**Six-axis heavy-payload robot arm: product brief**

**Who and why**
- Integrators who build spot-welding and handling cells order it from our catalogue, with our standard six-axis drive cabinet.
- They want one floor-standing arm that carries a weld gun or a loaded gripper across a car-body station.

**Load and motion**
- Payload 165 kg, its centre up to 250 mm beyond the tool face.
- Reach 2.7 m, from the waist axis to the wrist centre.
- Waist swing of at least 150° to each side.
- At least 95°/s on the three main axes and 150°/s on the three wrist axes.
- Two shifts a day.

**Fits and surroundings**
- Tool face to ISO 9409-1-160-6-M10: six M10 threads on a 160 mm circle, a 100 H7 pilot and a 10 H7 pin hole.
- Bolts to a levelled steel floor plate; the base stays within 950 x 950 mm.
- Mass up to 1,400 kg.
- 400 V three-phase supply from the cabinet; sealed to IP54.

**Safety and service**
- The load stays up when power fails.
- One person at the base can free any single axis by hand, but never by leaning something on the controls.
- Position is known after a power cut, without a new set-up.
- If the waist runs past its end, a cheap part that can be changed on site gives way first.

**Business**
- 300 arms a year.
- Works cost up to $30,000 without the cabinet.

**Our shop**
- We are a machine builder with our own iron foundry.
- We have no gear grinder.
- A small crew assembles in one bay with a hoist, so heavy units must be built on a bench and joined by screws.

## Design

**What 165 kg does at full stretch**

1. **Load cases.** The payload weighs 165 x 9.81 = 1,619 N.
   - Bend axis: its centre lies 250 + 250 = 500 mm away, so 810 N m, or about 870 with the wrist's own parts (estimate).
   - Elbow: the lever is 1.80 m, so 2.9 kN m, or about 4.74 with the forearm and wrist (estimate).
   - Shoulder: the lever is 2.89 m, so 4.7 kN m from the payload alone, and about 11 with the arm's weight (estimate).

2. **Link lengths.** The shoulder stands 315 mm ahead of the waist axis and 615 above the floor. The lower arm is 1,120 long. The wrist centre lies 1,280 ahead of the elbow and 230 above it.

**Holding up the shoulder**

3. **A spring balancer carries what the drive can't.** A reducer that fits the shoulder drum is rated at 4,900 N m. At full forward lean the balancer pulls about 27 kN at a lever of 264 mm, which is 7 kN m. With the arm upright its pull passes through the shoulder axis and gives nothing, but there the shoulder holds only about what the elbow does. A counterweight 0.8 m behind the shoulder would need 7,000 / (9.81 x 0.8) = 890 kg and would break the mass limit.

4. **Three nested springs** give 43 N/mm together: 43 x (378 + 244) mm is about 27 kN. Their outside diameters of 234, 184 and 143 mm let them guide each other inside a 244 mm barrel. They reach about 770 MPa, or 880 with the coil's curvature counted, so they are hardened, shot-peened and preset.

**Where the motors sit**

5. **The elbow motor sits on its own axis.** A parallel link driven from the turret would take its 32 kg off the arm, saving 32 x 9.81 x 1.09 = 340 N m at the shoulder. The balancer already covers that, and the link would add a rod and pivots.

6. **The three wrist motors sit above the elbow's axis.** On the wrist their 43 kg would add 43 x 9.81 x 1.28 = 540 N m to an elbow with only about 120 to spare. Three shafts, one inside another, carry their motion forward.

7. **The roll reducer sits at the front of the forearm,** so the tube stands still. At 80% efficiency the roll shaft then carries 2,500 / (59 x 0.8) = 53 N m instead of 2,500.

8. **The waist is hollow.** A motor on its axis would block the cables, which would then have to wind round the outside. The motor stands to one side and drives a 34:132 spur pair. All twelve leads rise through a 72 mm sleeve.

**Torque at each axis**

9. Gears and reducers are taken to pass 80%. The rating is the lower of motor and reducer, less a little at the flange for its three gear pairs.

| Axis | Motor through gears, N m | Rated, N m | Held at worst, N m |
|---|---|---|---|
| Waist | 38 x 3.88 x 35.6 x 0.8 = 4,200 | 3,140 | none |
| Shoulder | 45 x 160 x 0.8 = 5,760 | 4,900 | 4,890 (estimate) |
| Elbow | 38 x 160 x 0.8 = 4,860 | 4,860 | 4,740 (estimate) |
| Roll | 11.5 x 1.9 x 59 x 0.8 = 1,030 | 1,000 | about 870 |
| Bend | 11.5 x 1.9 x 65 x 0.8 = 1,140 | 980 | about 870 |
| Flange | 11.5 x 65 x 0.8 = 600 | 580 | depends on the tool's offset |

10. **Screws carry the torque by friction; pins only locate, save at the cheek.** At the shoulder reducer's case, sixteen M12 at 55 kN and a friction of 0.15 hold 16 x 55 x 0.15 x 0.1515 = 20 kN m against a peak of 12.3. At the bend reducer, sixteen M6 hold 2.56 against 2.45. That joint keeps two diamond pins. The cheek's four M12 hold only about 2.0, so at peak they need their two pins as well. The diamond one would press (2.45 - 2.0) / 0.084 = 5.4 kN on a 1 mm land and dent the iron, so it must become a round pin unless the shims prove enough. These sums are for bare faces; a grit-coated steel shim, 0.1 mm thick, lies in each of the two joints to add grip.

**Castings, gears and the cost aim**

11. **The links are sand-cast ductile iron.** They are hollow, curved boxes with bosses on many sides. At 300 a year a pattern pays, while a weldment would need cutting, jigs and stress relief for every arm.

12. **Cost decides the gearing.** Ground spur gears would have to be bought. Ours are hobbed, case-hardened and run in as pairs, and the mitre gears are bought straight-toothed sets. Waist and elbow use the same type of motor, the three wrist axes share another, and shoulder and elbow share a reducer frame.

**Ends of travel and dead power**

13. **A steel pin under the turret meets a block on the base** 175° to each side. The pin is left tough so that it bends, and is then changed. Polyurethane buffers are meant to stop shoulder and elbow, but at 110°/s the payload alone brings 0.5 x 165 x 5.5² = 2.5 kJ, or 100 kN over half a 50 mm buffer. Larger ones have to be worked out.

14. **Every motor has a spring-applied brake.** At the elbow 72 x 160 = 11.5 kN m holds 4.74. To free an axis, the enable button and the axis's own button must be held together. They lie under a rubber skin, inside a guard. Three cells keep the encoders' counts.

**Making**
- Turret, lower arm, elbow housing, wrist housing, tilt body: cored castings, with their seats milled; the wrist's neck is turned.
- Base, forearm, barrel: one core each.
- Cheek and front plate: sand-cast, then milled and turned respectively.
- Most cast faces that get machined carry 3 mm of stock.
- Shafts, pins, sleeve and bushes: turned. Rod eye and stop block: milled.
- Covers, hatch, panel, gaskets: laser-cut.
- Bought: motors, cycloidal reducers, mitre gears, bearings, seals, connectors, buffers, friction shims.

**Leads**
- Between the grip in the base and the turret's clips, 1.2 m of loose harness shares the waist's twist, about 150° a metre.
- The leads of motors 3 to 6 run on through the hollow lower arm, with a free loop at shoulder and elbow.

**Assembly and service**
1. Screw the cable sleeve and stop block to the base.
2. Hang the waist reducer under the turret, lower both, and screw the reducer to the base from below.
3. Fit motor 1, then the shoulder's reducer and motor, then the lower arm.
4. Build the elbow unit with forearm, shafts and motors on a bench; hoist it on.
5. Add the wrist head, tilt body, cheek and tool flange, with the friction shims laid dry in the bend's two joints.
6. Close the balancer in a press and pin it in place.
7. Fit the harness, boards and covers; grease; set the zeros with pins.

The hatch on the connector box lifts off for a change of cells. Each grease room has at least two plugs.

**Check against the brief**
- Payload: to be tested. It is within the ratings, but shoulder and elbow have only 0.2% and 2.5% in hand on estimated masses, and the bend reducer's screws 4% at peak torque. The cheek's screws need their pins there. The friction shims in both joints add to this, but I count on none of it until their grip is tested. Before release the links must be weighed and the springs measured; if the sums then fail, stiffer springs or a lighter forearm are needed.
- Reach: met. With the shoulder at its 76° limit it is 315 + 1,087 + 1,300 = 2,702 mm; the tool face gets to 2.95 m. With the shoulder only 300 mm ahead of the waist axis it would miss by 13 mm.
- Waist swing: met, 150° each way before the cabinet cuts the torque. The stop itself stands at 175°, and at 154° once it has its crush pieces, whose 101 mm take up 21° at the pin.
- Speeds: met by the motors' rpm; the slowest are 100°/s (waist, capped for its stop), 110°/s (shoulder) and 170°/s (bend). At its full 170°/s the bend motor runs at 3,499 of 3,500 rpm, so the cabinet slows the bend to 167°/s while the roll adds to its speed. Fully loaded at worst, 95°/s takes about 10 kW from each of the 7 kW shoulder and 6 kW elbow motors; their torque curves must be checked for that.
- Two shifts: to be tested. The bend reducer is good for a mean of about 600 N m over its life (estimate), so a load held level all day wears it early. Will any cell average more? Then its bend reducer must be changed on a schedule: at 870 N m all day it lasts only (600/870)^(10/3) = 0.29 times as long. A larger one would overload the shoulder. The lives of the shoulder and elbow reducers and the springs' fatigue are still to be calculated.
- Tool face: met, with six M10 on a 160 mm circle, a 100 mm pilot and a 10 mm pin hole.
- Base: met, 820 mm wide and about 830 deep over the connectors. Eight M20 bolts at 100 kN resist tipping with 8 x 100 x 0.41 = 330 kN m, against about 20.
- Mass: about 1,270 kg, an estimate; to be weighed.
- 400 V supply: met, by six 400 V motors. IP54: to be tested.
- Load held without power: met for the payload on shoulder, elbow, roll and bend (brakes hold 11.5, 11.5, 2.0 and 2.2 kN m); for the flange, to be tested with the tool's offset.
- Freeing an axis: met by the two buttons, skin and guard, with 24 V from the cabinet, once the same person has turned the release key there and left it turned. A 24 V, 7 Ah battery in the cabinet backs this up, or someone pinned in a power cut would stay pinned. One brake draws 0.9 A, so a full battery holds it open for 7 / 0.9 = 7.8 hours. Release on the battery is to be tested.
- Position after a power cut: met while the cells last; their life is yet to be worked out.
- Waist overrun: missed; this is the weakest point. The pin is meant to give way first, at about 90 kN, a push that the waist reducer's bearing must stand too. At the 152°/s that its motor could give, the stretched arm would have about 13.1 kJ (estimate), so a safety-rated monitor in the cabinet holds the waist to 100°/s and cuts its torque past 150°. That leaves 13.1 x (100/152)² = 5.7 kJ, still more than I can show the pin absorbing. It takes 71 mm of crush at 80 kN, with the brake in reserve. Crush pieces that flatten by about 70% must be 71 / 0.7 = 101 mm long, on both sides of a longer block that is moved, with its pin, clear of the hatch. Their form along the pin's arc and the block's new place have to be worked out, then tested.
- Cost: not costed; the bought units must be priced before release. Hobbed gears, bought straight mitres, shared motors and laser-cut covers serve it.
- Unground gears will be louder than ground ones.

**To do next**

The model that follows doesn't have the waist's crush pieces, their longer block or the larger buffers yet.
1. Work out and test the waist stop, and test the grip of the bend's shims and the brake release on its battery: they hold up release. So do that battery and the waist's monitor, which the standard cabinet must be given if it lacks them.
2. Place the new waist stop and larger buffers before the patterns of base, turret, lower arm and elbow housing are made: this holds it up too.
3. Ask integrators about their loads before release: the answer sets how often the bend reducer is changed.

design.py (build123d, millimetres) builds the pieces and their assembly, and ends with product, the parts list, where each made piece names the folder of its shop programs. Its other words: bodies: what moves as one, the first standing still; joins: how the copies of a body hold; joints: a tree, each at 0 in the pose drawn; loops: pins that close a linkage; couples: gears, screws, belts and cables; springs: their two ends; cables: drawn only; order: each copy with the way it comes from, and how far; show: about six seconds of the product at work; stands: false if it is held, hung or bolted down; mounted: what a wall, door or bench holds; yearly: how many are made in a year; spec: the ratings, loads, sizes and flows of such a product; drives: what moves each axis; tools: tool points with their payload. Part 1 of 5:

FILE: design.py
"""Six-axis heavy-payload robot arm: 165 kg at 2.7 m, with a spring balancer behind the shoulder.

Each link is drawn in its own frame: x forward, y to the robot's left ("far"), z up. Round pieces are drawn along z.
"""
import math
from functools import cache
from typing import NamedTuple

from build123d import *


# ---------------------------------------------------------------- axes and pose
SHOULDER_X, SHOULDER_Z = 315, 615  # axis 2, from the foot of axis 1
ARM_LENGTH = 1120  # axis 2 to axis 3
FOREARM_Z, WRIST_X = 230, 1280  # wrist centre, from axis 3
FLANGE_X = 250  # tool face, from the wrist centre
WAIST_ANGLE, ARM_LEAN, FOREARM_PITCH = 45, 24, 20  # left of the base's front (-y), back from upright, above level
WAIST_RANGE, SHOULDER_RANGE, ELBOW_RANGE = 175, (-64, 76), (-100, 74)  # from home: arm upright, forearm square to it
ROLL_RANGE, BEND_RANGE, FLANGE_RANGE = 200, 125, 360
BALANCER_SWING, ROD_STROKE = 22, 246  # as the shoulder takes them along

# ---------------------------------------------------------------- shop sizes
STOCK = 3  # on cast faces that are machined
DRAFT = 1.2
LEAD_IN = 0.5  # chamfer on bores, spigots and shaft ends
PLAY = 0.04  # off the diameter of pilots and slip fits
WIDE_PLAY = 0.2  # off large spigots; added to the two largest bores, whose spigots are bought
SQUEEZED = 0.8  # of a flat gasket's thickness
DOWEL_LONG = 20  # half of it is pressed into the link
DIAMOND_LAND, DIAMOND_PRESS = 1, 0.03  # a diamond pin: the two lands of its head, and the oversize of its shank, which keeps it from turning
BUFFER_STUD = (10, 15)  # polyurethane buffers of axes 2 and 3
PITCH = {3: 0.5, 4: 0.7, 5: 0.8, 6: 1, 8: 1.25, 10: 1.5, 12: 1.75, 16: 2, 20: 2.5, 24: 3}
CLEARANCE = {3: 3.4, 4: 4.5, 5: 5.5, 6: 6.6, 8: 9, 10: 11, 12: 13.5, 16: 17.5, 20: 24}
HEAD = {3: 5.5, 4: 7, 5: 8.5, 6: 10, 8: 13, 10: 16, 12: 18, 16: 24}  # ISO 4762
COUNTERBORE = {5: 10, 6: 11, 8: 15, 10: 18, 12: 20, 16: 26, 20: 44}
UP, DOWN, FAR, NEAR, FRONT, REAR = (0, 0, 1), (0, 0, -1), (0, 1, 0), (0, -1, 0), (1, 0, 0), (-1, 0, 0)


def face(x, y, z, out):
    """The plane of a face that looks toward out."""
    return Plane((x, y, z), x_dir={FRONT: FAR, REAR: NEAR}.get(out, FRONT), z_dir=out)


def polar(radius, angle, centre=(0, 0)):
    return centre[0] + radius * math.cos(math.radians(angle)), centre[1] + radius * math.sin(math.radians(angle))


def ring(circle, count, first=0, but=()):
    """Even points on a bolt circle, but for those at the angles named."""
    return tuple(polar(circle / 2, a) for a in (first + k * 360 / count for k in range(count)) if a not in but)


def grid(xs, ys):
    return [(x, y) for x in xs for y in ys]


def flipped(points):
    """The same points, seen on the face that looks back at them."""
    return [(x, -y) for x, y in points]


class Holes(NamedTuple):
    """Like holes in a face: drilled, tapped or reamed to depth, under a spot face or counterbore (diameter, height)."""
    face: Plane
    points: list
    d: float
    depth: float
    kind: str = "drilled"
    sink: tuple = ()

    @property
    def drill(self):
        return {"drilled": self.d, "reamed": self.d - (0.2 if self.d <= 13 else 0.5)}.get(self.kind) or math.floor((self.d - PITCH[self.d]) * 10 + 0.5) / 10

    @property
    def drill_depth(self):
        return self.depth + {"drilled": 0, "reamed": 0.5, "tapped": 2 * PITCH.get(self.d, 0)}[self.kind]

    @property
    def places(self):
        return [self.face.location * Pos(x, y) for x, y in self.points]


def tapped(plane, points, size, depth, sink=()):
    return Holes(plane, points, size, depth, "tapped", sink)


def passing(plane, points, size, depth, sunk=0):
    """Clearance holes for screws whose heads bear on the plane, sunk so deep."""
    return Holes(plane, points, CLEARANCE[size], depth + 1, sink=(COUNTERBORE[size], sunk + 0.5) if sunk else ())


def reamed(plane, points, d, depth=DOWEL_LONG / 2 + 1):
    return Holes(plane, points, d, depth, "reamed")


def zero_hole(plane):
    """One of a pair across a joint: a gauge with two pins drops in when the axis stands at zero."""
    return reamed(plane, [(0, 0)], 6, 8)


def port(plane, depth):
    """Grease goes in at one port of a room and out at the other."""
    return tapped(plane, [(0, 0)], 10, depth)


class Stop(NamedTuple):
    """A cast block on the lower arm with a buffer on each of its two radial faces; it meets a lug at each end of the range."""
    centre: tuple
    angle: float
    half: float
    radius: float
    y: float
    d: float  # of the buffers, which are as long as wide

    @property
    def holes(self):
        faces = []
        for sense in (-1, 1):
            angle = self.angle + sense * self.half
            (x, z), (u, w) = polar(self.radius, angle, self.centre), polar(1, angle + sense * 90)
            faces.append(Plane((x, self.y, z), FAR, (u, 0, w)))
        return [tapped(f, [(0, 0)], BUFFER_STUD[0], BUFFER_STUD[1] + 3) for f in faces]


class Seat(NamedTuple):
    """A machined round: all between two diameters is cut down to the plane, from stock so high. fit: its wall is a pilot."""
    face: Plane
    d: float
    inner: float
    high: float = STOCK
    fit: str = ""  # "bore" or "spigot"
    mouth: float = 0  # height of the lead-in above the plane


class Pad(NamedTuple):
    """A machined flat, about the plane's origin."""
    face: Plane
    width: float
    height: float
    high: float = STOCK
    corner: float = 10


# ---------------------------------------------------------------- bought units (insides
class Motor(NamedTuple):
    """AC servo with brake and absolute encoder. Flange face at z = 0, shaft toward +z, sockets toward -y."""
    square: float
    length: float
    pilot: float
    circle: float
    screw: int
    shaft: float
    reach: float
    key: tuple
    end_screw: int
    plate: float = 18
    collar: float = 6  # the shaft's shoulder and the pilot stand so far out
    cap: float = 90
    plug: int = 40  # M40 or M23, for power; the encoder's is M23

    @property
    def points(self):
        return ring(self.circle, 4, 45)

    @property
    def sockets(self):
        """Power with brake, and encoder."""
        return [face(-self.square / 6, -self.square / 2, 35 - self.length, NEAR), face(self.square / 6, -self.square / 2, 35 - self.length, NEAR)]


SHOULDER_MOTOR = Motor(180, 240, 114.3, 200, 12, 35, 65, (10, 3), 12)
MAIN_MOTOR = SHOULDER_MOTOR._replace(length=210, cap=55)  # axes 1 and 3
WRIST_MOTOR = Motor(130, 215, 110, 145, 8, 24, 55, (8, 3), 10, plate=14, cap=36, plug=23)


class Reducer(NamedTuple):
    """Cycloidal reducer with its own main bearings. The case's mounting face is z = 0, the output looks toward +z."""
    ratio: int
    d: float
    flange: float
    pilot: float
    pilot_length: float
    rear: float
    rear_length: float
    nose: float
    out: float
    out_z: float
    screw: int
    points: tuple
    out_screw: int
    out_points: tuple
    input_z: float
    pins: tuple  # dowels of the case: diameter and points
    out_pins: tuple


SHOULDER_REDUCER = Reducer(160, 325, 30, 284, 20, 276, 72, 48, 240, 58, 12, ring(303, 16, 11.25), 16, ring(190, 18, 0, (60, 180, 300)), -100, (10, ring(303, 1)), (10, ring(190, 1, 60)))
ELBOW_REDUCER = SHOULDER_REDUCER._replace(input_z=-84)  # the same frame, with a shorter input gear
WRIST_REDUCER = Reducer(65, 178, 20, 150, 16, 120, 29, 33, 120, 39, 6, ring(164, 16, 11.25), 10, ring(80, 12, 15), -19, (6, ring(164, 2)), (8, ring(104, 1)))  # axes 5 and 6


class Hollow(NamedTuple):
    """Hollow cycloidal reducer whose case turns. The carrier's mounting face is z = 0."""
    ratio: float
    d: float
    low: float
    high: float
    pilot: float
    pilot_length: float
    carrier: float
    screw: int
    points: tuple
    grip: float
    out_screw: int
    out_points: tuple
    shaft: float
    bore: float
    pins: tuple  # dowels of the carrier: diameter and points
    out_pins: tuple


WAIST_REDUCER = Hollow(35.6, 450, 50, 120, 383, 10, 340, 16, ring(280, 12, 15), 40, 12, ring(418, 24, 2), 120, 90, (10, ring(280, 1)), (10, ring(418, 1, 189.5)))
ROLL_REDUCER = Hollow(59, 216, 8, 108, 160, 8, 150, 10, ring(116, 10, 18), 52, 8, ring(188, 16, 11.25), 66, 53, (8, ring(116, 1)), (8, ring(188, 1)))

# ---------------------------------------------------------------- base
FOOT, FOOT_TOP, FOOT_CORNER, FOOT_PAD, FOOT_INSET, FOOT_RELIEF = 820, 35, 60, 220, 22, 6
CONE_FOOT, CONE_TOP, CONE_Z, CONE_WALL = 632, 500, 195, 16
DECK_LOW, DECK_Z, DECK_WELL = 122, 150, 400  # reducer 1 stands on the deck
BOX_WIDTH, BOX_Y, BOX_Z, BOX_WALL = 250, 385, 180, 14  # connector box at the rear
WINDOW_WIDTH, WINDOW_HEIGHT, WINDOW_Z = 186, 92, 106
SLEEVE_D, SLEEVE_BORE, SLEEVE_FLANGE, SLEEVE_Z, SLEEVE_TOP = 80, 72, 124, 138, 330  # cable sleeve
FLOOR_BOLTS = [(sx * x, sy * y) for x, y in ((365, 270), (270, 365)) for sx in (-1, 1) for sy in (-1, 1)]  # M20
WAIST_STOP_R, WAIST_STOP_ANGLE, WAIST_PIN_D, WAIST_PIN_IN, WAIST_PIN_OUT = 270, 27, 32, 70, 62  # the pin under the turret
WAIST_STOP = polar(WAIST_STOP_R, WAIST_STOP_ANGLE)
BLOCK_DEEP, BLOCK_LONG, BLOCK_FOOT, BLOCK_WEB, BLOCK_HIGH, BLOCK_SUNK = 84, 112, 30, 14, 61, 16  # its block on the base
BLOCK_WAY, BLOCK_WAY_X = 46, -3  # the pin's way between the block's two cheeks
WAIST_STOP_AT = Rot(0, 0, 90 + WAIST_STOP_ANGLE) * Pos(WAIST_STOP_R, 0, CONE_Z - BLOCK_SUNK)
WAIST_ZERO_R, WAIST_ZERO_ANGLE = 235, -20  # a pin drops through the turret into the base when axis 1 stands at zero
BULKHEAD_Y, GRIP_Z, GRIP_WINDOW, GRIP_POINTS = 270, 96, (112, 42, 6), grid((-64, 0, 64), (-28, 28))  # the wall that shuts the box off
GRIP_FACE = face(0, BULKHEAD_Y, GRIP_Z, FAR)
HATCH, HATCH_WINDOW, HATCH_POINTS = (146, 112, 10), (116, 84, 6), [*grid((-66, 66), (-30, 30)), (0, -49), (0, 49)]  # on the box
HATCH_FACE = face(40, 319, BOX_Z + 2, UP)
BASE_COVER_D, BASE_COVER_THICK, BASE_COVER_POINTS = 652, 2, ring(628, 8, 22.5)
PANEL_POINTS = grid((-106, 0, 106), (-58, 58))
PANEL_FACE = face(0, BOX_Y, WINDOW_Z, FAR)
BASE_SEATS = {
    "rim": Seat(face(0, 0, CONE_Z, UP), CONE_TOP + 20, DECK_WELL - 10),
    "carrier": Seat(face(0, 0, DECK_Z, UP), WAIST_REDUCER.carrier + WIDE_PLAY, 180, 5, "bore", 5),
    "sleeve": Seat(face(0, 0, SLEEVE_Z, UP), SLEEVE_FLANGE, 0, 5, "bore", 4),
}
BASE_FEET = [Pad(face(x, y, 0, DOWN), FOOT_PAD + 20, FOOT_PAD + 20) for x, y in grid(*[(-(FOOT - FOOT_PAD) / 2, (FOOT - FOOT_PAD) / 2)] * 2)]
BASE_PADS = {"block": Pad(Plane(WAIST_STOP_AT * Pos(8, 0)), BLOCK_DEEP + 36, BLOCK_LONG + WIDE_PLAY, BLOCK_SUNK), "hatch": Pad(HATCH_FACE, HATCH[0] + 12, HATCH[1] + 8)}
BASE_HOLES = {
    "tooling": Holes(face(0, 0, FOOT_TOP, UP), [(x, y) for x, y in grid((-362, 362), (-110, 110))] + grid((-160, 160), (-362, 362)), 9, FOOT_TOP),
    "floor": passing(face(0, 0, FOOT_TOP - 2, UP), FLOOR_BOLTS, 20, FOOT_TOP, 2),
    "floor pins": Holes(face(0, 0, FOOT_TOP, UP), [(-330, -330), (330, 330)], 20, FOOT_TOP + 1, "reamed"),
    "lifting": tapped(face(0, 0, FOOT_TOP, UP), grid((-270, 270), (-270, 270)), 20, FOOT_TOP + 6),  # four eye bolts and a spreader lift the folded robot
    "carrier": passing(face(0, 0, DECK_LOW + 2, DOWN), flipped(WAIST_REDUCER.points), WAIST_REDUCER.screw, DECK_Z - DECK_LOW - 2, 2),
    "carrier pin": reamed(face(0, 0, DECK_Z, UP), WAIST_REDUCER.pins[1], WAIST_REDUCER.pins[0]),
    "zero": reamed(face(0, 0, CONE_Z, UP), [polar(WAIST_ZERO_R, WAIST_ZERO_ANGLE - 90)], 8),
    "sleeve": tapped(face(0, 0, SLEEVE_Z, UP), ring(104, 4, 45), 6, SLEEVE_Z - DECK_LOW + 3),
    "panel": tapped(PANEL_FACE, PANEL_POINTS, 6, 11),
    "grip": tapped(GRIP_FACE, GRIP_POINTS, 6, BOX_WALL + 3),
    "hatch": tapped(HATCH_FACE, HATCH_POINTS, 6, 11),
    "cover": tapped(face(0, 0, FOOT_RELIEF, DOWN), BASE_COVER_POINTS, 6, 13),
    "stop": tapped(Plane(WAIST_STOP_AT), grid([BLOCK_WAY_X], (-36, 36)), 16, 31),
    "earth": tapped(face(-85, BOX_Y - 32, BOX_Z - 1, UP), [(0, 0)], 8, BOX_WALL + 6, (18, 2)),  # on a bare spot face
}

# ---------------------------------------------------------------- turret
RING_TOP = DECK_Z + WAIST_REDUCER.high  # the turret stands on reducer 1's case
PLATE_R, PLATE_LOW, PLATE_TOP, PLATE_REAR, GEAR_ROOM, GEAR_ROOF = 245, 274, 324, -275, 346, 308
DRUM_D, DRUM_NEAR, DRUM_FAR, DRUM_MOTOR, DRUM_WEB = 366, 84, 224, 204, 32
WALL_NEAR, WALL_FAR, BEAM_TOP, BEAM_LOW = 87, 111, 665, 527
WAIST_GEARS, WAIST_MODULE = (34, 132), 2.5
WAIST_MOTOR = (*polar(WAIST_MODULE * sum(WAIST_GEARS) / 2, 84.5), 368)  # behind the wall
TRUNNION_X, BALANCER_Y, TRUNNION_Z = -465, -50, 592
TRUNNION_IN, TRUNNION_OUT, TRUNNION_BOSS, TRUNNION_D = 151, 190, 104, 46  # from the balancer's middle
SHOULDER_STOP = Stop((0, 0), 75, 9, 214, 89, 50)
SHOULDER_FACE = face(SHOULDER_X, DRUM_NEAR, SHOULDER_Z, NEAR)
MOTOR_2_FACE = face(SHOULDER_X, DRUM_MOTOR, SHOULDER_Z, FAR)
MOTOR_1_FACE = face(*WAIST_MOTOR, UP)
NECK_FAR, NECK_WALL = DRUM_FAR - 4, 20  # a far wall closes the neck to a box, which carries the waist's torque
LEAD_WINDOW, FAR_WINDOW, NECK_WINDOW = (175, 400), (218, 390), (60, 50, 20)  # through the neck, to motors 1 and 2; the far one also leads to the stop pin's drift hole
NECK_TOOLING, NECK_DRAIN = (290, 400), (170, PLATE_TOP + 7)
SHOULDER_LUGS = (46, 80)  # widths of the rear and the front one
HARNESS_D, CLIP_REACH = 40, 33  # round the eight leads of motors 3 to 6, and from a clip's screw to their middle
BRACKET_Y, FORK_PADS, FORK_PAD_Z = BALANCER_Y - TRUNNION_OUT + 2, (-238, -80), 332  # the outer face of the balancer's bracket
DRUM_CLIP = Plane(Pos(SHOULDER_X, 0, SHOULDER_Z) * Rot(0, 45, 0) * face(-DRUM_D / 2 - 3, 202, 0, REAR).location)  # where the loop of axis 2 begins
TRUNNION_FACES = [face(TRUNNION_X, BALANCER_Y + side * TRUNNION_OUT, TRUNNION_Z, out) for side, out in ((-1, NEAR), (1, FAR))]
TURRET_SEATS = {
    "ring": Seat(face(0, 0, RING_TOP, DOWN), 470, WAIST_REDUCER.pilot - 20),
    "ring pilot": Seat(face(0, 0, RING_TOP + 14, DOWN), WAIST_REDUCER.pilot + WIDE_PLAY, GEAR_ROOM - 10, 14, "bore", 14),
    "seal": Seat(face(0, 0, GEAR_ROOF + 10, DOWN), 100, 0, 10, "bore", 10),
    "stop pin": Seat(face(*WAIST_STOP, PLATE_LOW + WAIST_PIN_IN, DOWN), WAIST_PIN_D, 0, WAIST_PIN_IN, "bore", WAIST_PIN_IN),
    "drum": Seat(SHOULDER_FACE, DRUM_D + 4, SHOULDER_REDUCER.pilot - 20),
    "drum pilot": Seat(SHOULDER_FACE.offset(-26), SHOULDER_REDUCER.pilot, SHOULDER_REDUCER.pilot - 40, 26, "bore", 26),
    "motor 2": Seat(MOTOR_2_FACE, 256, 96),
    "motor 2 pilot": Seat(MOTOR_2_FACE.offset(-DRUM_WEB - 1), SHOULDER_MOTOR.pilot, 0, DRUM_WEB + 1, "bore", DRUM_WEB + 1),
    "motor 1 pilot": Seat(MOTOR_1_FACE.offset(-20), MAIN_MOTOR.pilot, 0, 20, "bore", 20),
    **{f"trunnion {k}": Seat(f, TRUNNION_BOSS + 6, 0) for k, f in enumerate(TRUNNION_FACES)},
    **{f"trunnion bore {k}": Seat(f.offset(-41), TRUNNION_D, 0, 41, "bore", 41) for k, f in enumerate(TRUNNION_FACES)},
}
MOTOR_1_PAD = Pad(Plane(MOTOR_1_FACE.location * Pos(-7, 9)), 172, 172)
RING_POINTS = [p for p in WAIST_REDUCER.out_points if math.dist(p, WAIST_MOTOR[:2]) > MAIN_MOTOR.pilot / 2]  # 22: the pinion's room lies over the other two
TURRET_HOLES = {
    "tooling": Holes(face(0, 0, PLATE_TOP, UP), [(-250, -170), (-250, 50), (-160, -187), (140, 232)], 9, 52),
    "wall tooling": Holes(face(0, WALL_NEAR - 1, 0, NEAR), [(-360, 625), (-280, 630), (-170, 600), (-70, 620), (70, 620), (-50, 440), (80, 440), (240, 390), NECK_TOOLING], 9, 48),
    "neck tooling": Holes(face(0, NECK_FAR, 0, FAR), flipped([NECK_TOOLING]), 9, NECK_WALL + 1),
    "neck drain": Holes(face(0, NECK_FAR, 0, FAR), flipped([NECK_DRAIN]), 9, NECK_WALL + 1),
    "ring": tapped(face(0, 0, RING_TOP, DOWN), flipped(RING_POINTS), WAIST_REDUCER.out_screw, 24),
    "ring pin": reamed(face(0, 0, RING_TOP, DOWN), flipped(WAIST_REDUCER.out_pins[1]), WAIST_REDUCER.out_pins[0]),
    "zero 1": reamed(face(0, 0, PLATE_TOP, UP), [polar(WAIST_ZERO_R, WAIST_ZERO_ANGLE)], 8, PLATE_TOP - RING_TOP),
    "zero 2": zero_hole(face(SHOULDER_X + DRUM_D / 2, DRUM_NEAR + 14, SHOULDER_Z, FRONT)),
    "drum pin": reamed(SHOULDER_FACE, SHOULDER_REDUCER.pins[1], SHOULDER_REDUCER.pins[0]),
    "lifting": tapped(face(SHOULDER_X, DRUM_MOTOR - DRUM_WEB / 2, SHOULDER_Z + DRUM_D / 2, UP), [(0, 0)], 16, 28),
    "fork pads": tapped(face(0, BRACKET_Y - 10, FORK_PAD_Z, NEAR), grid(FORK_PADS, (-18, 18)), 10, 18),
    "bracket": tapped(face(-300, BRACKET_Y, 450, NEAR), [(-30, 0), (30, 0)], 12, 20),
    "drum": tapped(SHOULDER_FACE, SHOULDER_REDUCER.points, SHOULDER_REDUCER.screw, 24),
    "motor 1": tapped(MOTOR_1_FACE, MAIN_MOTOR.points, MAIN_MOTOR.screw, 22),
    "motor 2": tapped(MOTOR_2_FACE, SHOULDER_MOTOR.points, SHOULDER_MOTOR.screw, 21),
    **{f"trunnion {k}": tapped(f, ring(72, 4, 45), 8, 16) for k, f in enumerate(TRUNNION_FACES)},
    "stop pin": Holes(TURRET_SEATS["stop pin"].face, [(0, 0)], 9, 14),  # lets the air out, and takes a drift when a bent pin is changed
    "grease 1": tapped(face(0, 0, PLATE_TOP - 1, UP), [(-120, -60), (60, -130)], 10, 19, (20, 2)),
    "clips": tapped(face(0, WALL_NEAR, 0, NEAR), [(-10, 470), (-10, 600)], 6, 12),
    "low clip": tapped(Plane((100, WALL_NEAR, LEAD_WINDOW[1] - CLIP_REACH), UP, NEAR), [(0, 0)], 6, 12),
    "drum clip": tapped(DRUM_CLIP, [(0, 0)], 6, 11),
    "grease 2": tapped(MOTOR_2_FACE, [(0, -113), (0, 113)], 10, DRUM_WEB + 4),
}

# ---------------------------------------------------------------- lower arm (z along it, from axis 2)
ARM_FOOT_R, ARM_HEAD_R, ARM_WALL, ARM_CROWN, ARM_BEVEL = 180, 157, 13, 3, 0.7
ARM_EDGE = [(170, 140), (148, 300), (132, 470), (127, 640), (131, 790), (142, 930)]  # half width, z
ARM_ROWS = [  # z, near face: y and half width, far face: y and half width
    (-200, -22, 196, 60, 196), (-100, -42, 196, 62, 196), (0, -72, 194, 64, 196), (100, -122, 180, 64, 184), (200, -176, 142, 48, 140), (300, -212, 116, 12, 112),
    (400, -233, 102, -22, 100), (500, -248, 96, -52, 95), (600, -261, 94, -78, 94), (700, -272, 95, -99, 95), (800, -282, 97, -113, 98), (900, -288, 103, -120, 108),
    (1000, -281, 128, -120, 142), (1100, -259, 166, -118, 172), (1200, -232, 174, -118, 174), (1300, -208, 174, -118, 174)]
ARM_SKIRT_Y, ARM_HEAD_Y, ARM_WEB = 78, -118, 28
ELBOW_NEAR = -72  # reducer 3's seat
ARM_OUT_2, ARM_OUT_3 = DRUM_NEAR - SHOULDER_REDUCER.out_z, ELBOW_NEAR - ELBOW_REDUCER.out_z
FOOT_POCKET, HEAD_POCKET = (160, 120, 112), (139, -104, 100)  # radius, and the place and radius of the egg's small end
POCKET_STEP = 14  # the round floor of the shoulder's pocket lies so much deeper than its tip
HUB_D, HUB_BORE, HUB_HIGH, RIB, RIB_ANGLES = 100, 62, 22, 14, (60, 180, 300)
ARM_PORTS, PORT_D = (430, 790), 84  # the harness runs between these
ARM_PADS, ARM_PAD_D, ARM_PLATE_Z = (335, 760), 76, 260
EYE_R, EYE_ANGLE, LUG_R, LUG_NEAR, LUG_FAR, EYE_PIN_D, EYE_PIN_IN = 265, 182, 40, -28, 40, 30, 40
EYE = polar(EYE_R, EYE_ANGLE)
LUG_FACE = face(EYE[0], LUG_NEAR, EYE[1], NEAR)
ELBOW_STOP = Stop((0, ARM_LENGTH), 270, 8, 188, -96, 40)  # under the head
ELBOW_ZERO_R, ELBOW_ZERO_ANGLE, ZERO_LUG_THICK = 178, 50, 24  # a pin slides through the lug on the head into the elbow housing when axis 3 stands at zero


def arm_row(z):
    """The arm's section at z, between the rows."""
    a, b = next((a, b) for a, b in zip(ARM_ROWS, ARM_ROWS[1:]) if b[0] >= z)
    return [p + (q - p) * (z - a[0]) / (b[0] - a[0]) for p, q in zip(a, b)]


def near_face(z):
    """The arm's sloping near face at z."""
    lean = math.degrees(math.atan2(arm_row(z - 40)[1] - arm_row(z + 40)[1], 80))
    return Plane(Pos(0, arm_row(z)[1], z) * Rot(90 + lean, 0, 0))


PORT_FACES = [face(0, round(arm_row(z - 55)[3]) + 2, z, FAR) for z in ARM_PORTS]
PORT_POINTS = grid((-48, 48), (-38, 38))
ARM_SEATS = {
    "skirt": Seat(face(0, ARM_SKIRT_Y, 0, FAR), 2 * ARM_FOOT_R + 4, 2 * ARM_FOOT_R - 44),
    "output 2": Seat(face(0, ARM_OUT_2, 0, FAR), SHOULDER_REDUCER.out, 130, 6, "bore", 6),
    "head": Seat(face(0, ARM_HEAD_Y, ARM_LENGTH, FAR), 2 * ARM_HEAD_R + 4, 2 * ARM_HEAD_R - 40),
    "output 3": Seat(face(0, ARM_OUT_3, ARM_LENGTH, FAR), ELBOW_REDUCER.out, 120, 6, "bore", 6),
    "lug": Seat(LUG_FACE, 52, 0),
    "eye pin": Seat(LUG_FACE.offset(-EYE_PIN_IN), EYE_PIN_D, 0, EYE_PIN_IN, "bore", EYE_PIN_IN),
}
ARM_PORT_PADS = [Pad(f, 136, 120) for f in PORT_FACES]
ARM_HOLES = {
    **{f"tooling {k}": Holes(face(0, out + 6, z, FAR), points, 9, ARM_WEB + 8) for k, (out, z, points) in enumerate(((ARM_OUT_2, 0, ring(272, 3)), (ARM_OUT_3, ARM_LENGTH, ring(260, 4, 45))))},
    "output 2": passing(face(0, ARM_OUT_2 - ARM_WEB + 3, 0, NEAR), SHOULDER_REDUCER.out_points, 16, ARM_WEB, 3),
    "output 3": passing(face(0, ARM_OUT_3 - ARM_WEB + 3, ARM_LENGTH, NEAR), ELBOW_REDUCER.out_points, 16, ARM_WEB, 3),
    "eye pin": tapped(LUG_FACE.offset(-EYE_PIN_IN), [(0, 0)], 12, LUG_FAR - LUG_NEAR - EYE_PIN_IN + 2),
    **{f"output pin {k + 2}": reamed(face(0, out, z, FAR), flipped(r.out_pins[1]), r.out_pins[0]) for k, (r, out, z) in enumerate(((SHOULDER_REDUCER, ARM_OUT_2, 0), (ELBOW_REDUCER, ARM_OUT_3, ARM_LENGTH)))},
    **{f"buffer {k}": holes for k, holes in enumerate(SHOULDER_STOP.holes + ELBOW_STOP.holes)},
    "zero 2": zero_hole(face(ARM_FOOT_R, ARM_SKIRT_Y - 14, 0, FRONT)),
    "zero 3": reamed(face(0, ARM_HEAD_Y - 1 - ZERO_LUG_THICK, ARM_LENGTH, NEAR), [polar(ELBOW_ZERO_R, ELBOW_ZERO_ANGLE)], 8, ZERO_LUG_THICK + 1),
    "lifting": tapped(face(0, ARM_HEAD_Y - 22, ARM_LENGTH + ARM_HEAD_R, UP), [(0, 0)], 16, 26),
    "plate": tapped(near_face(ARM_PLATE_Z).offset(5), [(-25, 0), (25, 0)], 6, 10),
    **{f"port {k}": tapped(f, PORT_POINTS, 6, 11) for k, f in enumerate(PORT_FACES)},
    "grease 2": tapped(face(0, ARM_OUT_2 - ARM_WEB + 1, 0, NEAR), [(0, 0)], 10, ARM_WEB + 2, (20, 2)),
    "grease 3": tapped(face(0, ARM_OUT_3 - ARM_WEB + 1, ARM_LENGTH, NEAR), [(0, 0)], 10, ARM_WEB + 2, (20, 2)),
}

# ---------------------------------------------------------------- elbow housing (from axis 3)
ELBOW_R, ELBOW_FAR, ELBOW_TOP, ELBOW_WALL, MOTOR_3_Y, ELBOW_WEB, LUG_TOP = 190, 130, 156, 13, 32, 29, -114
LUG_THICK, LUG_FOOT = 40, 40  # a stop lug's tip, and how far it reaches along the drum
CASE_REAR, CASE_FRONT, CASE_HALF, CASE_LOW, CASE_TOP = 95, 215, 200, 222, 360  # gear case of the wrist motors
GEARS_REAR, GEARS_FRONT, WHEEL_ROOM, PINION_ROOM = 124, 200, 204, 112
WRIST_GEARS, WRIST_MODULE, WING_ANGLE = (40, 76), 2.5, 24.5
WING = polar(WRIST_MODULE * sum(WRIST_GEARS) / 2, WING_ANGLE, (0, FOREARM_Z))
ROOT_X, ROOT_D, ROOT_THICK, ROOT_POINTS = 228, 274, 22, ring(246, 20, 9)  # the forearm's flange
ELBOW_FACE = face(0, ELBOW_NEAR, 0, NEAR)
MOTOR_3_FACE = face(0, MOTOR_3_Y, 0, FAR)
MOTOR_4_FACE, MOTOR_5_FACE, MOTOR_6_FACE = (face(CASE_REAR, y, z, REAR) for y, z in ((-WING[0], WING[1]), WING, (0, FOREARM_Z)))
ROOT_FACE = face(ROOT_X, 0, FOREARM_Z, FRONT)
CLIP_FACE = Plane(Rot(0, -20, 0) * face(-ELBOW_R - 4, 96, 0, REAR).location)
ELBOW_SLOPE = Plane(Pos(0, ELBOW_FAR, 0) * Rot(0, 60, 0) * Pos(20, 0, 0) * Rot(0, 0, -17) * Rot(-90, 0, 0))  # the drum is shallower toward its lower front
ELBOW_SEATS = {
    "reducer": Seat(ELBOW_FACE, ELBOW_REDUCER.d + 4, ELBOW_REDUCER.pilot - 20),
    "reducer pilot": Seat(ELBOW_FACE.offset(-26), ELBOW_REDUCER.pilot, ELBOW_REDUCER.pilot - 40, 26, "bore", 26),
    "motor 3": Seat(MOTOR_3_FACE, 256, 96),
    "motor 3 pilot": Seat(MOTOR_3_FACE.offset(-ELBOW_WEB - 1), MAIN_MOTOR.pilot, 0, ELBOW_WEB + 1, "bore", ELBOW_WEB + 1),
    "root": Seat(ROOT_FACE, ROOT_D + 6, WHEEL_ROOM - 20),
    "root pilot": Seat(ROOT_FACE.offset(GEARS_FRONT - ROOT_X - 1), WHEEL_ROOM, WHEEL_ROOM - 40, ROOT_X - GEARS_FRONT + 1, "bore", ROOT_X - GEARS_FRONT + 1),
    **{f"motor {k} pilot": Seat(f.offset(-deep), WRIST_MOTOR.pilot, 0, deep, "bore", deep) for k, f, deep in ((4, MOTOR_4_FACE, 30), (5, MOTOR_5_FACE, 30), (6, MOTOR_6_FACE, 26))},
}
ELBOW_PADS = [Pad(face(CASE_REAR, 0, 291, REAR), 2 * CASE_HALF + 20, 156, 5), Pad(face(CASE_REAR, 0, 203, REAR), 240, 58, 5)]
ELBOW_HOLES = {
    "tooling": Holes(ELBOW_FACE, [(175, 88), *(polar(171, a) for a in (170, 210, 250, 335))], 9, 44),  # they also drain the well
    "reducer": tapped(ELBOW_FACE, ELBOW_REDUCER.points, ELBOW_REDUCER.screw, 26),
    "reducer pin": reamed(ELBOW_FACE, ELBOW_REDUCER.pins[1], ELBOW_REDUCER.pins[0]),
    "zero 3": reamed(face(0, LUG_TOP, 0, NEAR), [polar(ELBOW_ZERO_R, ELBOW_ZERO_ANGLE)], 8),
    "lifting": tapped(face(CASE_REAR + 15, 0, CASE_TOP + 0.5, UP), [(0, -58), (0, 58)], 12, 20),
    "motor 3": tapped(MOTOR_3_FACE, MAIN_MOTOR.points, MAIN_MOTOR.screw, 20),
    "root": tapped(ROOT_FACE, ROOT_POINTS, 10, 21),
    "root pin": Holes(ROOT_FACE, [(0, 123)], 8, 12, "reamed"),
    **{f"motor {k}": tapped(f, WRIST_MOTOR.points, WRIST_MOTOR.screw, 18) for k, f in ((4, MOTOR_4_FACE), (5, MOTOR_5_FACE), (6, MOTOR_6_FACE))},
    "clip": tapped(CLIP_FACE, [(0, 0)], 6, 11),
    "grease 3": tapped(MOTOR_3_FACE, [(-111, 0), (111, 0)], 10, ELBOW_WEB + 4),
    "grease case": tapped(face(CASE_FRONT - 1, 0, WING[1] + 10, FRONT), [(-165, 0), (165, 0)], 10, 20, (20, 5)),
}

# ---------------------------------------------------------------- forearm (z along it, from its flange's seat)
TUBE_D, TUBE_BORE, BELL_D, BELL_FROM, BELL_FULL, FOREARM_LENGTH, BELL_WALL = 155, 131, 236, 552, 612, 722, 30
TUBE_PADS, TUBE_PAD_HIGH = (135, 465), 92
BELL_PAD = face(-BELL_D / 2 - 4, 0, FOREARM_LENGTH - 36, REAR)
ROLL_SEAT = FOREARM_LENGTH - 5  # reducer 4's carrier
ROOT_PILOT, ROOT_BEARING_Z, ROOT_CORD = 12, -6, 3
FOREARM_HOLES = {
    "root": passing(face(0, 0, ROOT_THICK - 2, UP), ROOT_POINTS, 10, ROOT_THICK - 2),
    "root pin": Holes(face(0, 0, 0, DOWN), [(0, -123)], 8, 12, "reamed"),
    "carrier": tapped(face(0, 0, ROLL_SEAT, UP), ROLL_REDUCER.points, ROLL_REDUCER.screw, BELL_WALL),
    "carrier pin": reamed(face(0, 0, ROLL_SEAT, UP), ROLL_REDUCER.pins[1], ROLL_REDUCER.pins[0]),
    "zero 4": zero_hole(BELL_PAD),
    **{f"pad {k}": tapped(face(0, TUBE_PAD_HIGH, z, FAR), [(0, 0)], 10, 14) for k, z in enumerate(TUBE_PADS)},
}

# ---------------------------------------------------------------- wrist (from the wrist centre)
NECK_SEAT = ROOT_X + ROLL_SEAT + ROLL_REDUCER.high - WRIST_X
NECK_FLANGE, NECK_D, NECK_SLIM, HEAD_D, HEAD_HALF = 25, 152, 116, 180, 76
NECK_BEARING_X = -84
CHEEK_R, CHEEK_IN, CHEEK_OUT, CHEEK_FRONT, CHEEK_NOSE, CHEEK_TAPER = 97, 79, 135, 158, 30, 7
CROSS_GEAR, CROSS_MODULE = 64, 2  # the spur pair in the far cheek
CROSS_X = CROSS_GEAR * CROSS_MODULE
MITRE_BACK, CROSS_BEARING_Y, CROSS_FLOOR, COVER_Y, COVER_THICK = 40, 100, 104, 129, 4
LIP, SHIM = 5, 2  # the lip behind a cross shaft's inner bearing; the ring behind each gear, picked to set its mesh
GRIT_SHIM = 0.1  # grit-coated steel in the two joints that carry the bend's torque; their seats are cut so much deeper
BARREL_REAR, HAND_SEAT, BARREL_FRONT = 164, 187, 220  # reducer 6's housing
WEDGE_FOOT, WEDGE_TOP = Vector(130, 52), Vector(BARREL_REAR - 6, 90)  # the steep flanks of the bridge; their ports open behind reducer 6
WEDGE_MIDDLE, WEDGE_RISE = (WEDGE_FOOT + WEDGE_TOP) / 2, WEDGE_TOP - WEDGE_FOOT
WEDGE_FACES = [Plane((WEDGE_MIDDLE.X, 0, way * WEDGE_MIDDLE.Y), FAR, (-WEDGE_RISE.Y, 0, way * WEDGE_RISE.X)) for way in (1, -1)]
SPIGOT_D, SPIGOT_SEAL, SPIGOT_SHOULDER = 60.02, 65, 90  # 60 m5
SEALING_CAP, CAP_NECK = (55, 9), 13  # shuts the hole that a mitre gear goes in by
CHEEK_POINTS, CHEEK_PINS = [(x, side * z) for x, z in ((116, 56), (140, 62)) for side in (-1, 1)], [(136, -42), (136, 42)]
COVER_POINTS = [polar(84, a) for a in (90, 150, 210, 270)] + [polar(76, a, (CROSS_X, 0)) for a in (-90, -30, 30, 90)] + [(CROSS_X / 2, -80), (CROSS_X / 2, 80)]
BEND_FACE, HAND_FACE = face(0, -HEAD_HALF, 0, NEAR), face(HAND_SEAT, 0, 0, FRONT)
CROSS_DEPTH = CROSS_FLOOR - MITRE_BACK
WRIST_SEATS = {
    "reducer": Seat(BEND_FACE.offset(-GRIT_SHIM), HEAD_D + 6, WRIST_REDUCER.pilot - 24, 5),
    "reducer pilot": Seat(BEND_FACE.offset(-20), WRIST_REDUCER.pilot, WRIST_REDUCER.pilot - 40, 20, "bore", 20),
    "end": Seat(face(0, CROSS_FLOOR, 0, FAR), 80, 0, 5),
    "bearing": Seat(face(0, SPIGOT_SHOULDER, 0, FAR), 100, SPIGOT_D, CROSS_FLOOR - SPIGOT_SHOULDER, "spigot", CROSS_FLOOR - SPIGOT_SHOULDER),
    "seal": Seat(face(0, HEAD_HALF, 0, FAR), 106, SPIGOT_SEAL, SPIGOT_SHOULDER - HEAD_HALF, "spigot", SPIGOT_SHOULDER - HEAD_HALF),
    "shaft": Seat(face(0, MITRE_BACK, 0, FAR), 30, 0, CROSS_DEPTH, "bore", CROSS_DEPTH),
    "lip": Seat(face(0, MITRE_BACK - LIP - 1, 0, FAR), 26, 0, LIP + 1),
}
WRIST_HOLES = {
    "flange": passing(face(NECK_SEAT + NECK_FLANGE - 2, 0, 0, FRONT), ROLL_REDUCER.out_points, 8, NECK_FLANGE - 2),
    "flange pin": reamed(face(NECK_SEAT, 0, 0, REAR), [(-x, y) for x, y in ROLL_REDUCER.out_pins[1]], ROLL_REDUCER.out_pins[0]),
    "reducer": tapped(BEND_FACE, WRIST_REDUCER.points, WRIST_REDUCER.screw, 17),
    "reducer pins": reamed(BEND_FACE, WRIST_REDUCER.pins[1], WRIST_REDUCER.pins[0]),
    "zero 4": zero_hole(face(NECK_SEAT + 11, -ROLL_REDUCER.d / 2, 0, NEAR)),
    "zero 5": zero_hole(face(0, -44, HEAD_D / 2, UP)),
    "drain": port(face(0, 10, -HEAD_D / 2, DOWN), 22),
    "grease": tapped(face(0, 0, HEAD_D / 2 - 3, UP), [(0, 10)], 10, 19, (20, 4)),
}
TILT_SEATS = {
    "support": Seat(face(0, CHEEK_IN - 1, 0, FAR), 85, 0, CROSS_FLOOR - CHEEK_IN + 1, "bore", CROSS_FLOOR - CHEEK_IN + 1),  # H7: the outer ring slides, reducer 5 fixes the axis
    "shaft": Seat(face(CROSS_X, MITRE_BACK, 0, FAR), 30, 0, CROSS_DEPTH, "bore", CROSS_DEPTH),
    "lip": Seat(face(CROSS_X, MITRE_BACK - LIP - 1, 0, FAR), 26, 0, LIP + 1),
    "cap": Seat(face(CROSS_X, CAP_NECK + 2 - CHEEK_IN, 0, NEAR), SEALING_CAP[0], 0, CAP_NECK + 2, "bore", CAP_NECK + 2),
    "rim": Seat(face(BARREL_FRONT, 0, 0, FRONT), 2 * CHEEK_R + 4, WRIST_REDUCER.d - 20),
    "reducer": Seat(HAND_FACE, WRIST_REDUCER.d + 2, WRIST_REDUCER.pilot - 20, BARREL_FRONT - HAND_SEAT),
    "reducer pilot": Seat(HAND_FACE.offset(-18), WRIST_REDUCER.pilot, WRIST_REDUCER.pilot - 40, 18, "bore", 18),
}
TILT_PADS = {"cover": Pad(face(57, COVER_Y, 0, FAR), 330, 214), "cheek": Pad(face(120, GRIT_SHIM - CHEEK_IN, 0, NEAR), 80, 214)}
TILT_HOLES = {
    "reducer": tapped(HAND_FACE, WRIST_REDUCER.points, WRIST_REDUCER.screw, 17),
    "reducer pins": reamed(HAND_FACE, WRIST_REDUCER.pins[1], WRIST_REDUCER.pins[0]),
    "cheek": tapped(face(0, -CHEEK_IN, 0, NEAR), CHEEK_POINTS, 12, 24),
    "cheek pins": reamed(face(0, -CHEEK_IN, 0, NEAR), CHEEK_PINS, 10),
    "zero 6": zero_hole(face(HAND_SEAT - 10, -CHEEK_R, 0, NEAR)),
    "reducer inlet": port(WEDGE_FACES[0], 23),
    "reducer outlet": port(WEDGE_FACES[1], 23),
    "spur inlet": port(face(32, CROSS_FLOOR + 11, 91.5, UP), 26),
    "spur outlet": port(face(96, CROSS_FLOOR + 11, -86.5, DOWN), 21),
    "cover": tapped(face(0, COVER_Y, 0, FAR), COVER_POINTS, 5, 10),
}
BEND_OUT = -HEAD_HALF - WRIST_REDUCER.out_z
CHEEK_SEATS = {
    "cup": Seat(face(0, BEND_OUT + 4, 0, FAR), WRIST_REDUCER.d + 3, WRIST_REDUCER.out - 12, -CHEEK_IN - BEND_OUT - 4),
    "output": Seat(face(0, BEND_OUT, 0, FAR), WRIST_REDUCER.out, 0, 4, "bore", 4),
}
CHEEK_PAD = Pad(face(30, -CHEEK_IN, 0, FAR), 276, 214)
CHEEK_HOLES = {
    "output": passing(face(0, 10 - CHEEK_OUT, 0, NEAR), WRIST_REDUCER.out_points, WRIST_REDUCER.out_screw, 11, 10),
    "body": passing(face(0, -CHEEK_IN - 34, 0, NEAR), CHEEK_POINTS, 12, 34, CHEEK_OUT - CHEEK_IN - 34),
    "pins": reamed(face(0, -CHEEK_IN, 0, FAR), CHEEK_PINS, 10),
    "output pin": reamed(face(0, BEND_OUT, 0, FAR), flipped(WRIST_REDUCER.out_pins[1]), WRIST_REDUCER.out_pins[0]),
    "zero 5": zero_hole(face(0, 12 - CHEEK_OUT, CHEEK_R + 0.5, UP)),
}
FLANGE_D, FLANGE_CIRCLE, FLANGE_PILOT, FLANGE_THICK = 200, 160, 100, 28  # ISO 9409-1-160-6-M10

# ---------------------------------------------------------------- balancer (z along it, from the trunnions toward the eye)
BARREL_D, BARREL_BORE, BARREL_END, BARREL_FACE, BARREL_FLANGE = 268, 244, -345, 282, 24
SQUARE, SQUARE_CORNER, FRONT_THICK, BARREL_BOSS, BARREL_LUGS, LUG_HIGH = 268, 22, 48, 146, (-235, 215), 146
LUG_STAGGER = 70  # of the lug underneath, from the rear one on top
CORNER_POINTS = grid((-108, 108), (-108, 108))
CAP_HOLE, CAP_D, CAP_POINTS = 90, 136, ring(116, 4, 45)
VENT_D = 12
BUSH_D, JOURNAL_D, ROD_D, GUIDE_D = 44, 36, 40, 50
BARREL_SEATS = {f"{what} {k}": seat for k, (side, out) in enumerate(((-1, NEAR), (1, FAR))) for what, seat in (
    ("boss", Seat(face(0, side * BARREL_BOSS, 0, out), 90, 0, 5)), ("bush", Seat(face(0, side * (BARREL_BOSS - 28), 0, out), BUSH_D, 0, 28, "bore", 28)))}
BARREL_HOLES = {
    "front": tapped(face(0, 0, BARREL_FACE, UP), CORNER_POINTS, 16, BARREL_FLANGE + 7),
    "cap": tapped(face(0, 0, BARREL_END, DOWN), CAP_POINTS, 6, 11),
    **{f"lug {k}": tapped(face(-LUG_HIGH, 0, z, REAR), [(0, 0)], 12, 15) for k, z in enumerate(BARREL_LUGS)},
    **{f"vent {k}": tapped(Plane(Rot(0, 0, 48) * face(-BARREL_D / 2, 0, z, REAR).location), [(0, 0)], VENT_D, 16) for k, z in enumerate((-265, 165))},
}
FRONT_HOLES = {"barrel": passing(face(0, 0, FRONT_THICK - 17, UP), CORNER_POINTS, 16, FRONT_THICK, 17)}


# ================================================================ features, used inside a BuildPart
def figure(points):
    """A sketch through (x, y) or (x, y, corner radius)."""
    with BuildSketch() as sketch:
        area = sum(a[0] * b[1] - b[0] * a[1] for a, b in zip(points, points[1:] + points[:1]))
        Polygon(*[p[:2] for p in (points if area > 0 else points[::-1])], align=None)
        for x, y, radius in (p for p in points if len(p) == 3):
            fillet(sketch.vertices().sort_by_distance((x, y, 0))[0], radius)
    return sketch.sketch


def disc(d, at=(0, 0)):
    with BuildSketch() as sketch, Locations(at):
        Circle(d / 2)
    return sketch.sketch


def slab(width, height, corner, at=(0, 0)):
    with BuildSketch() as sketch, Locations(at):
        RectangleRounded(width, height, corner)
    return sketch.sketch


def egg(a, radius_a, b, radius_b):
    """Two circles and the tangents between them."""
    way = math.degrees(math.atan2(b[1] - a[1], b[0] - a[0]))
    side = math.degrees(math.acos((radius_a - radius_b) / math.dist(a, b)))
    with BuildSketch() as sketch:
        with BuildLine():
            big = ThreePointArc(*[polar(radius_a, way + turn, a) for turn in (side, 180, -side)])
            small = ThreePointArc(*[polar(radius_b, way + turn, b) for turn in (-side, 0, side)])
            Line(big @ 1, small @ 0)
            Line(small @ 1, big @ 0)
        make_face()
    return sketch.sketch


def prism(sketch, plane, length, taper=0, edge=0, mode=Mode.ADD):
    """Extrudes the sketch from the plane; edge rounds the end that it reaches."""
    with BuildPart() as part:
        extrude(plane * sketch, length, dir=plane.z_dir, taper=taper)
        if edge:
            fillet(part.faces().sort_by(Axis(plane.origin, plane.z_dir))[-1].edges(), edge)
    add(part.part, mode=mode)


def turn(profile, plane=Plane.XY, mode=Mode.ADD):
    """Revolves a profile of (diameter, height) or (diameter, height, corner radius) about the plane's normal."""
    section = Plane(plane.origin, plane.x_dir, -plane.y_dir) * figure([(p[0] / 2, *p[1:]) for p in profile])
    revolve(section, Axis(plane.origin, plane.z_dir), mode=mode)


def tube(d, bore, low, high, plane=Plane.XY, mode=Mode.ADD):
    turn([(bore, low), (d, low), (d, high), (bore, high)], plane, mode)


def machine(*features):
    """Cuts seats and pads."""
    for f in features:
        top = f.high + 0.5
        if isinstance(f, Pad):
            prism(slab(f.width, f.height, f.corner), f.face, top, mode=Mode.SUBTRACT)
            continue
        outer, inner = [(f.d, top)], [(f.inner, top)]
        if f.fit == "bore":
            outer = [(f.d, f.mouth - LEAD_IN), (f.d + 2 * LEAD_IN + 0.2, f.mouth + 0.1), (f.d, f.mouth + 0.1)] + outer
        if f.fit == "spigot":
            inner = inner + [(f.inner, f.mouth + 0.1), (f.inner - 2 * LEAD_IN - 0.2, f.mouth + 0.1), (f.inner, f.mouth - LEAD_IN)]
        turn([(f.inner, 0), (f.d, 0), *outer, *inner], f.face, Mode.SUBTRACT)

def drill(*sets):
    """Cuts sets of holes; threads are plain, at their major diameter."""
    holes = []
    for h in sets:
        profile = [(0, -h.drill_depth - 0.3 * h.drill), (h.drill, -h.drill_depth)]
        if h.kind != "drilled":
            profile += [(h.drill, -h.depth), (h.d, -h.depth)] if h.kind == "tapped" else [(h.d, -h.drill_depth)]
        profile += [(h.d, 0), (h.sink[0], 0), h.sink, (0, h.sink[1])] if h.sink else [(h.d, 0.5), (0, 0.5)]
        with BuildPart() as hole:
            turn(profile)
        holes += [at * hole.part for at in h.places]
    if holes:
        add(holes, mode=Mode.SUBTRACT)


def octagon(width, corner, radius=0):
    a, b = width / 2, width / 2 - corner
    points = [(a, -b), (a, b), (b, a), (-b, a), (-a, b), (-a, -b), (-b, -a), (b, -a)]
    return figure([(*p, radius) for p in points] if radius else points)


def side(y):
    """A side view's plane (x forward, z up) at y; it extrudes toward the near side."""
    return face(0, y, 0, NEAR)


# ================================================================ castings: each as poured, then as machined
@cache
def base_room():
    """The hollow under cone and deck, and behind its bulkhead the connector box."""
    with BuildPart() as room:
        turn([(0, -10), (CONE_FOOT - 24, -10), (CONE_FOOT - 2 * CONE_WALL, FOOT_TOP), (CONE_TOP - 14, CONE_Z - 24, 8), (DECK_WELL + 40, CONE_Z - 24, 8), (DECK_WELL + 34, DECK_LOW, 12), (SLEEVE_BORE, DECK_LOW, 8), (SLEEVE_BORE, DECK_Z + 30), (0, DECK_Z + 30)])
        prism(slab(BOX_WIDTH, BOX_Z, 10), face(0, BULKHEAD_Y - BOX_WALL, FOOT_TOP - 10 + BOX_Z / 2, FAR), 80, mode=Mode.SUBTRACT)
        prism(slab(80, BLOCK_LONG + 30, 10, (-30, 0)), Plane(WAIST_STOP_AT).offset(-18), 30, mode=Mode.SUBTRACT)
        prism(slab(BOX_WIDTH - 2 * BOX_WALL - 10, BOX_Z - BOX_WALL - FOOT_TOP - 6, 14), face(0, BULKHEAD_Y, (BOX_Z - BOX_WALL + FOOT_TOP) / 2, FAR), BOX_Y - BULKHEAD_Y - 18, edge=6)
        prism(slab(*GRIP_WINDOW), GRIP_FACE.offset(-BOX_WALL - 2), BOX_WALL + 4)
        prism(slab(WINDOW_WIDTH, WINDOW_HEIGHT, 14), PANEL_FACE.offset(-20), 22)
        prism(slab(*HATCH_WINDOW), HATCH_FACE.offset(-30), 30 + STOCK)
    return room.part


@cache
def base_skin():
    half, inner = FOOT / 2, FOOT / 2 - FOOT_PAD
    edge = [(half, -half + FOOT_CORNER, 20), (half, -inner, 20), (half - FOOT_INSET, -inner + 30, 20), (half - FOOT_INSET, inner - 30, 20), (half, inner, 20), (half, half - FOOT_CORNER, 20)]
    foot = [(half, inner + 10, 8), (half, half - FOOT_CORNER, 20), (half - FOOT_CORNER, half, 20), (inner + 10, half, 8), (inner + 10, inner + 100, 8), (inner + 100, inner + 10, 8)]
    quarters = lambda points, k: [(*polar(math.hypot(x, y), math.degrees(math.atan2(y, x)) + 90 * k), r) for x, y, r in points]
    with BuildPart() as skin:
        prism(figure([p for k in range(4) for p in quarters(edge, k)]), face(0, 0, FOOT_RELIEF, UP), FOOT_TOP - FOOT_RELIEF, 2, 4)
        for k in range(4):
            prism(figure(flipped_corners(quarters(foot, k))), face(0, 0, FOOT_RELIEF, DOWN), FOOT_RELIEF + STOCK, 5)
        turn([(0, FOOT_TOP - 2), (CONE_FOOT + 30, FOOT_TOP - 2), (CONE_FOOT + 30, FOOT_TOP), (CONE_FOOT, FOOT_TOP, 15), (CONE_TOP, CONE_Z + STOCK), (DECK_WELL + 4, CONE_Z + STOCK), (DECK_WELL, DECK_Z + 5, 5),
              (200, DECK_Z + 5), (170, SLEEVE_Z + 4), (0, SLEEVE_Z + 4)])
        half_box = BOX_WIDTH / 2
        prism(figure([(-half_box - 4, FOOT_TOP - 2), (half_box + 4, FOOT_TOP - 2), (half_box, BOX_Z, 12), (-half_box, BOX_Z, 12)]), side(BOX_Y), BOX_Y - 215)
        prism(slab(HATCH[0] + 4, HATCH[1] + 4, 12), HATCH_FACE.offset(-14), 14 + STOCK, 2)
        prism(slab(BLOCK_DEEP + 24, BLOCK_LONG + 46, 18, (6, 0)), Plane(WAIST_STOP_AT).offset(-150), 150 + BLOCK_SUNK - STOCK, 2)  # boss of the stop block
    return skin.part


def flipped_corners(points):
    return [(x, -y, r) for x, y, r in points]


@cache
def base_casting():
    with BuildPart() as part:
        add(base_skin())
        add(base_room(), mode=Mode.SUBTRACT)
    return part.part


@cache
def make_base():
    with BuildPart() as part:
        add(base_casting())
        machine(*BASE_SEATS.values(), *BASE_PADS.values(), *BASE_FEET)
        drill(*BASE_HOLES.values())
    return part.part


CLIP_PAD = slab(72, 28, 8, (14, 0))


def stop_block(stop):
    """The block from the side."""
    inner, outer = (stop.radius + way * (stop.d / 2 + 1) for way in (-1, 1))
    return figure([(*polar(r, stop.angle + sense * stop.half, stop.centre), 2) for r, sense in ((inner, -1), (outer, -1), (outer, 1), (inner, 1))])


def stop_lug(stop, centre, turned, sense, root, thick=16):
    """The lug that a buffer meets one degree after its block has turned so far; root: where its face begins; thick: at its tip."""
    outer, angle = stop.radius + stop.d / 2 + 2, stop.angle + turned + sense * (stop.half + 1)
    corners = [(root, stop.d, 2), (outer, stop.d, 3), (outer, stop.d + thick, 8), (root - 26, stop.d + 66, 2)]
    return Pos(centre) * figure([(x, sense * y, r) for x, y, r in corners]).rotate(Axis.Z, angle)
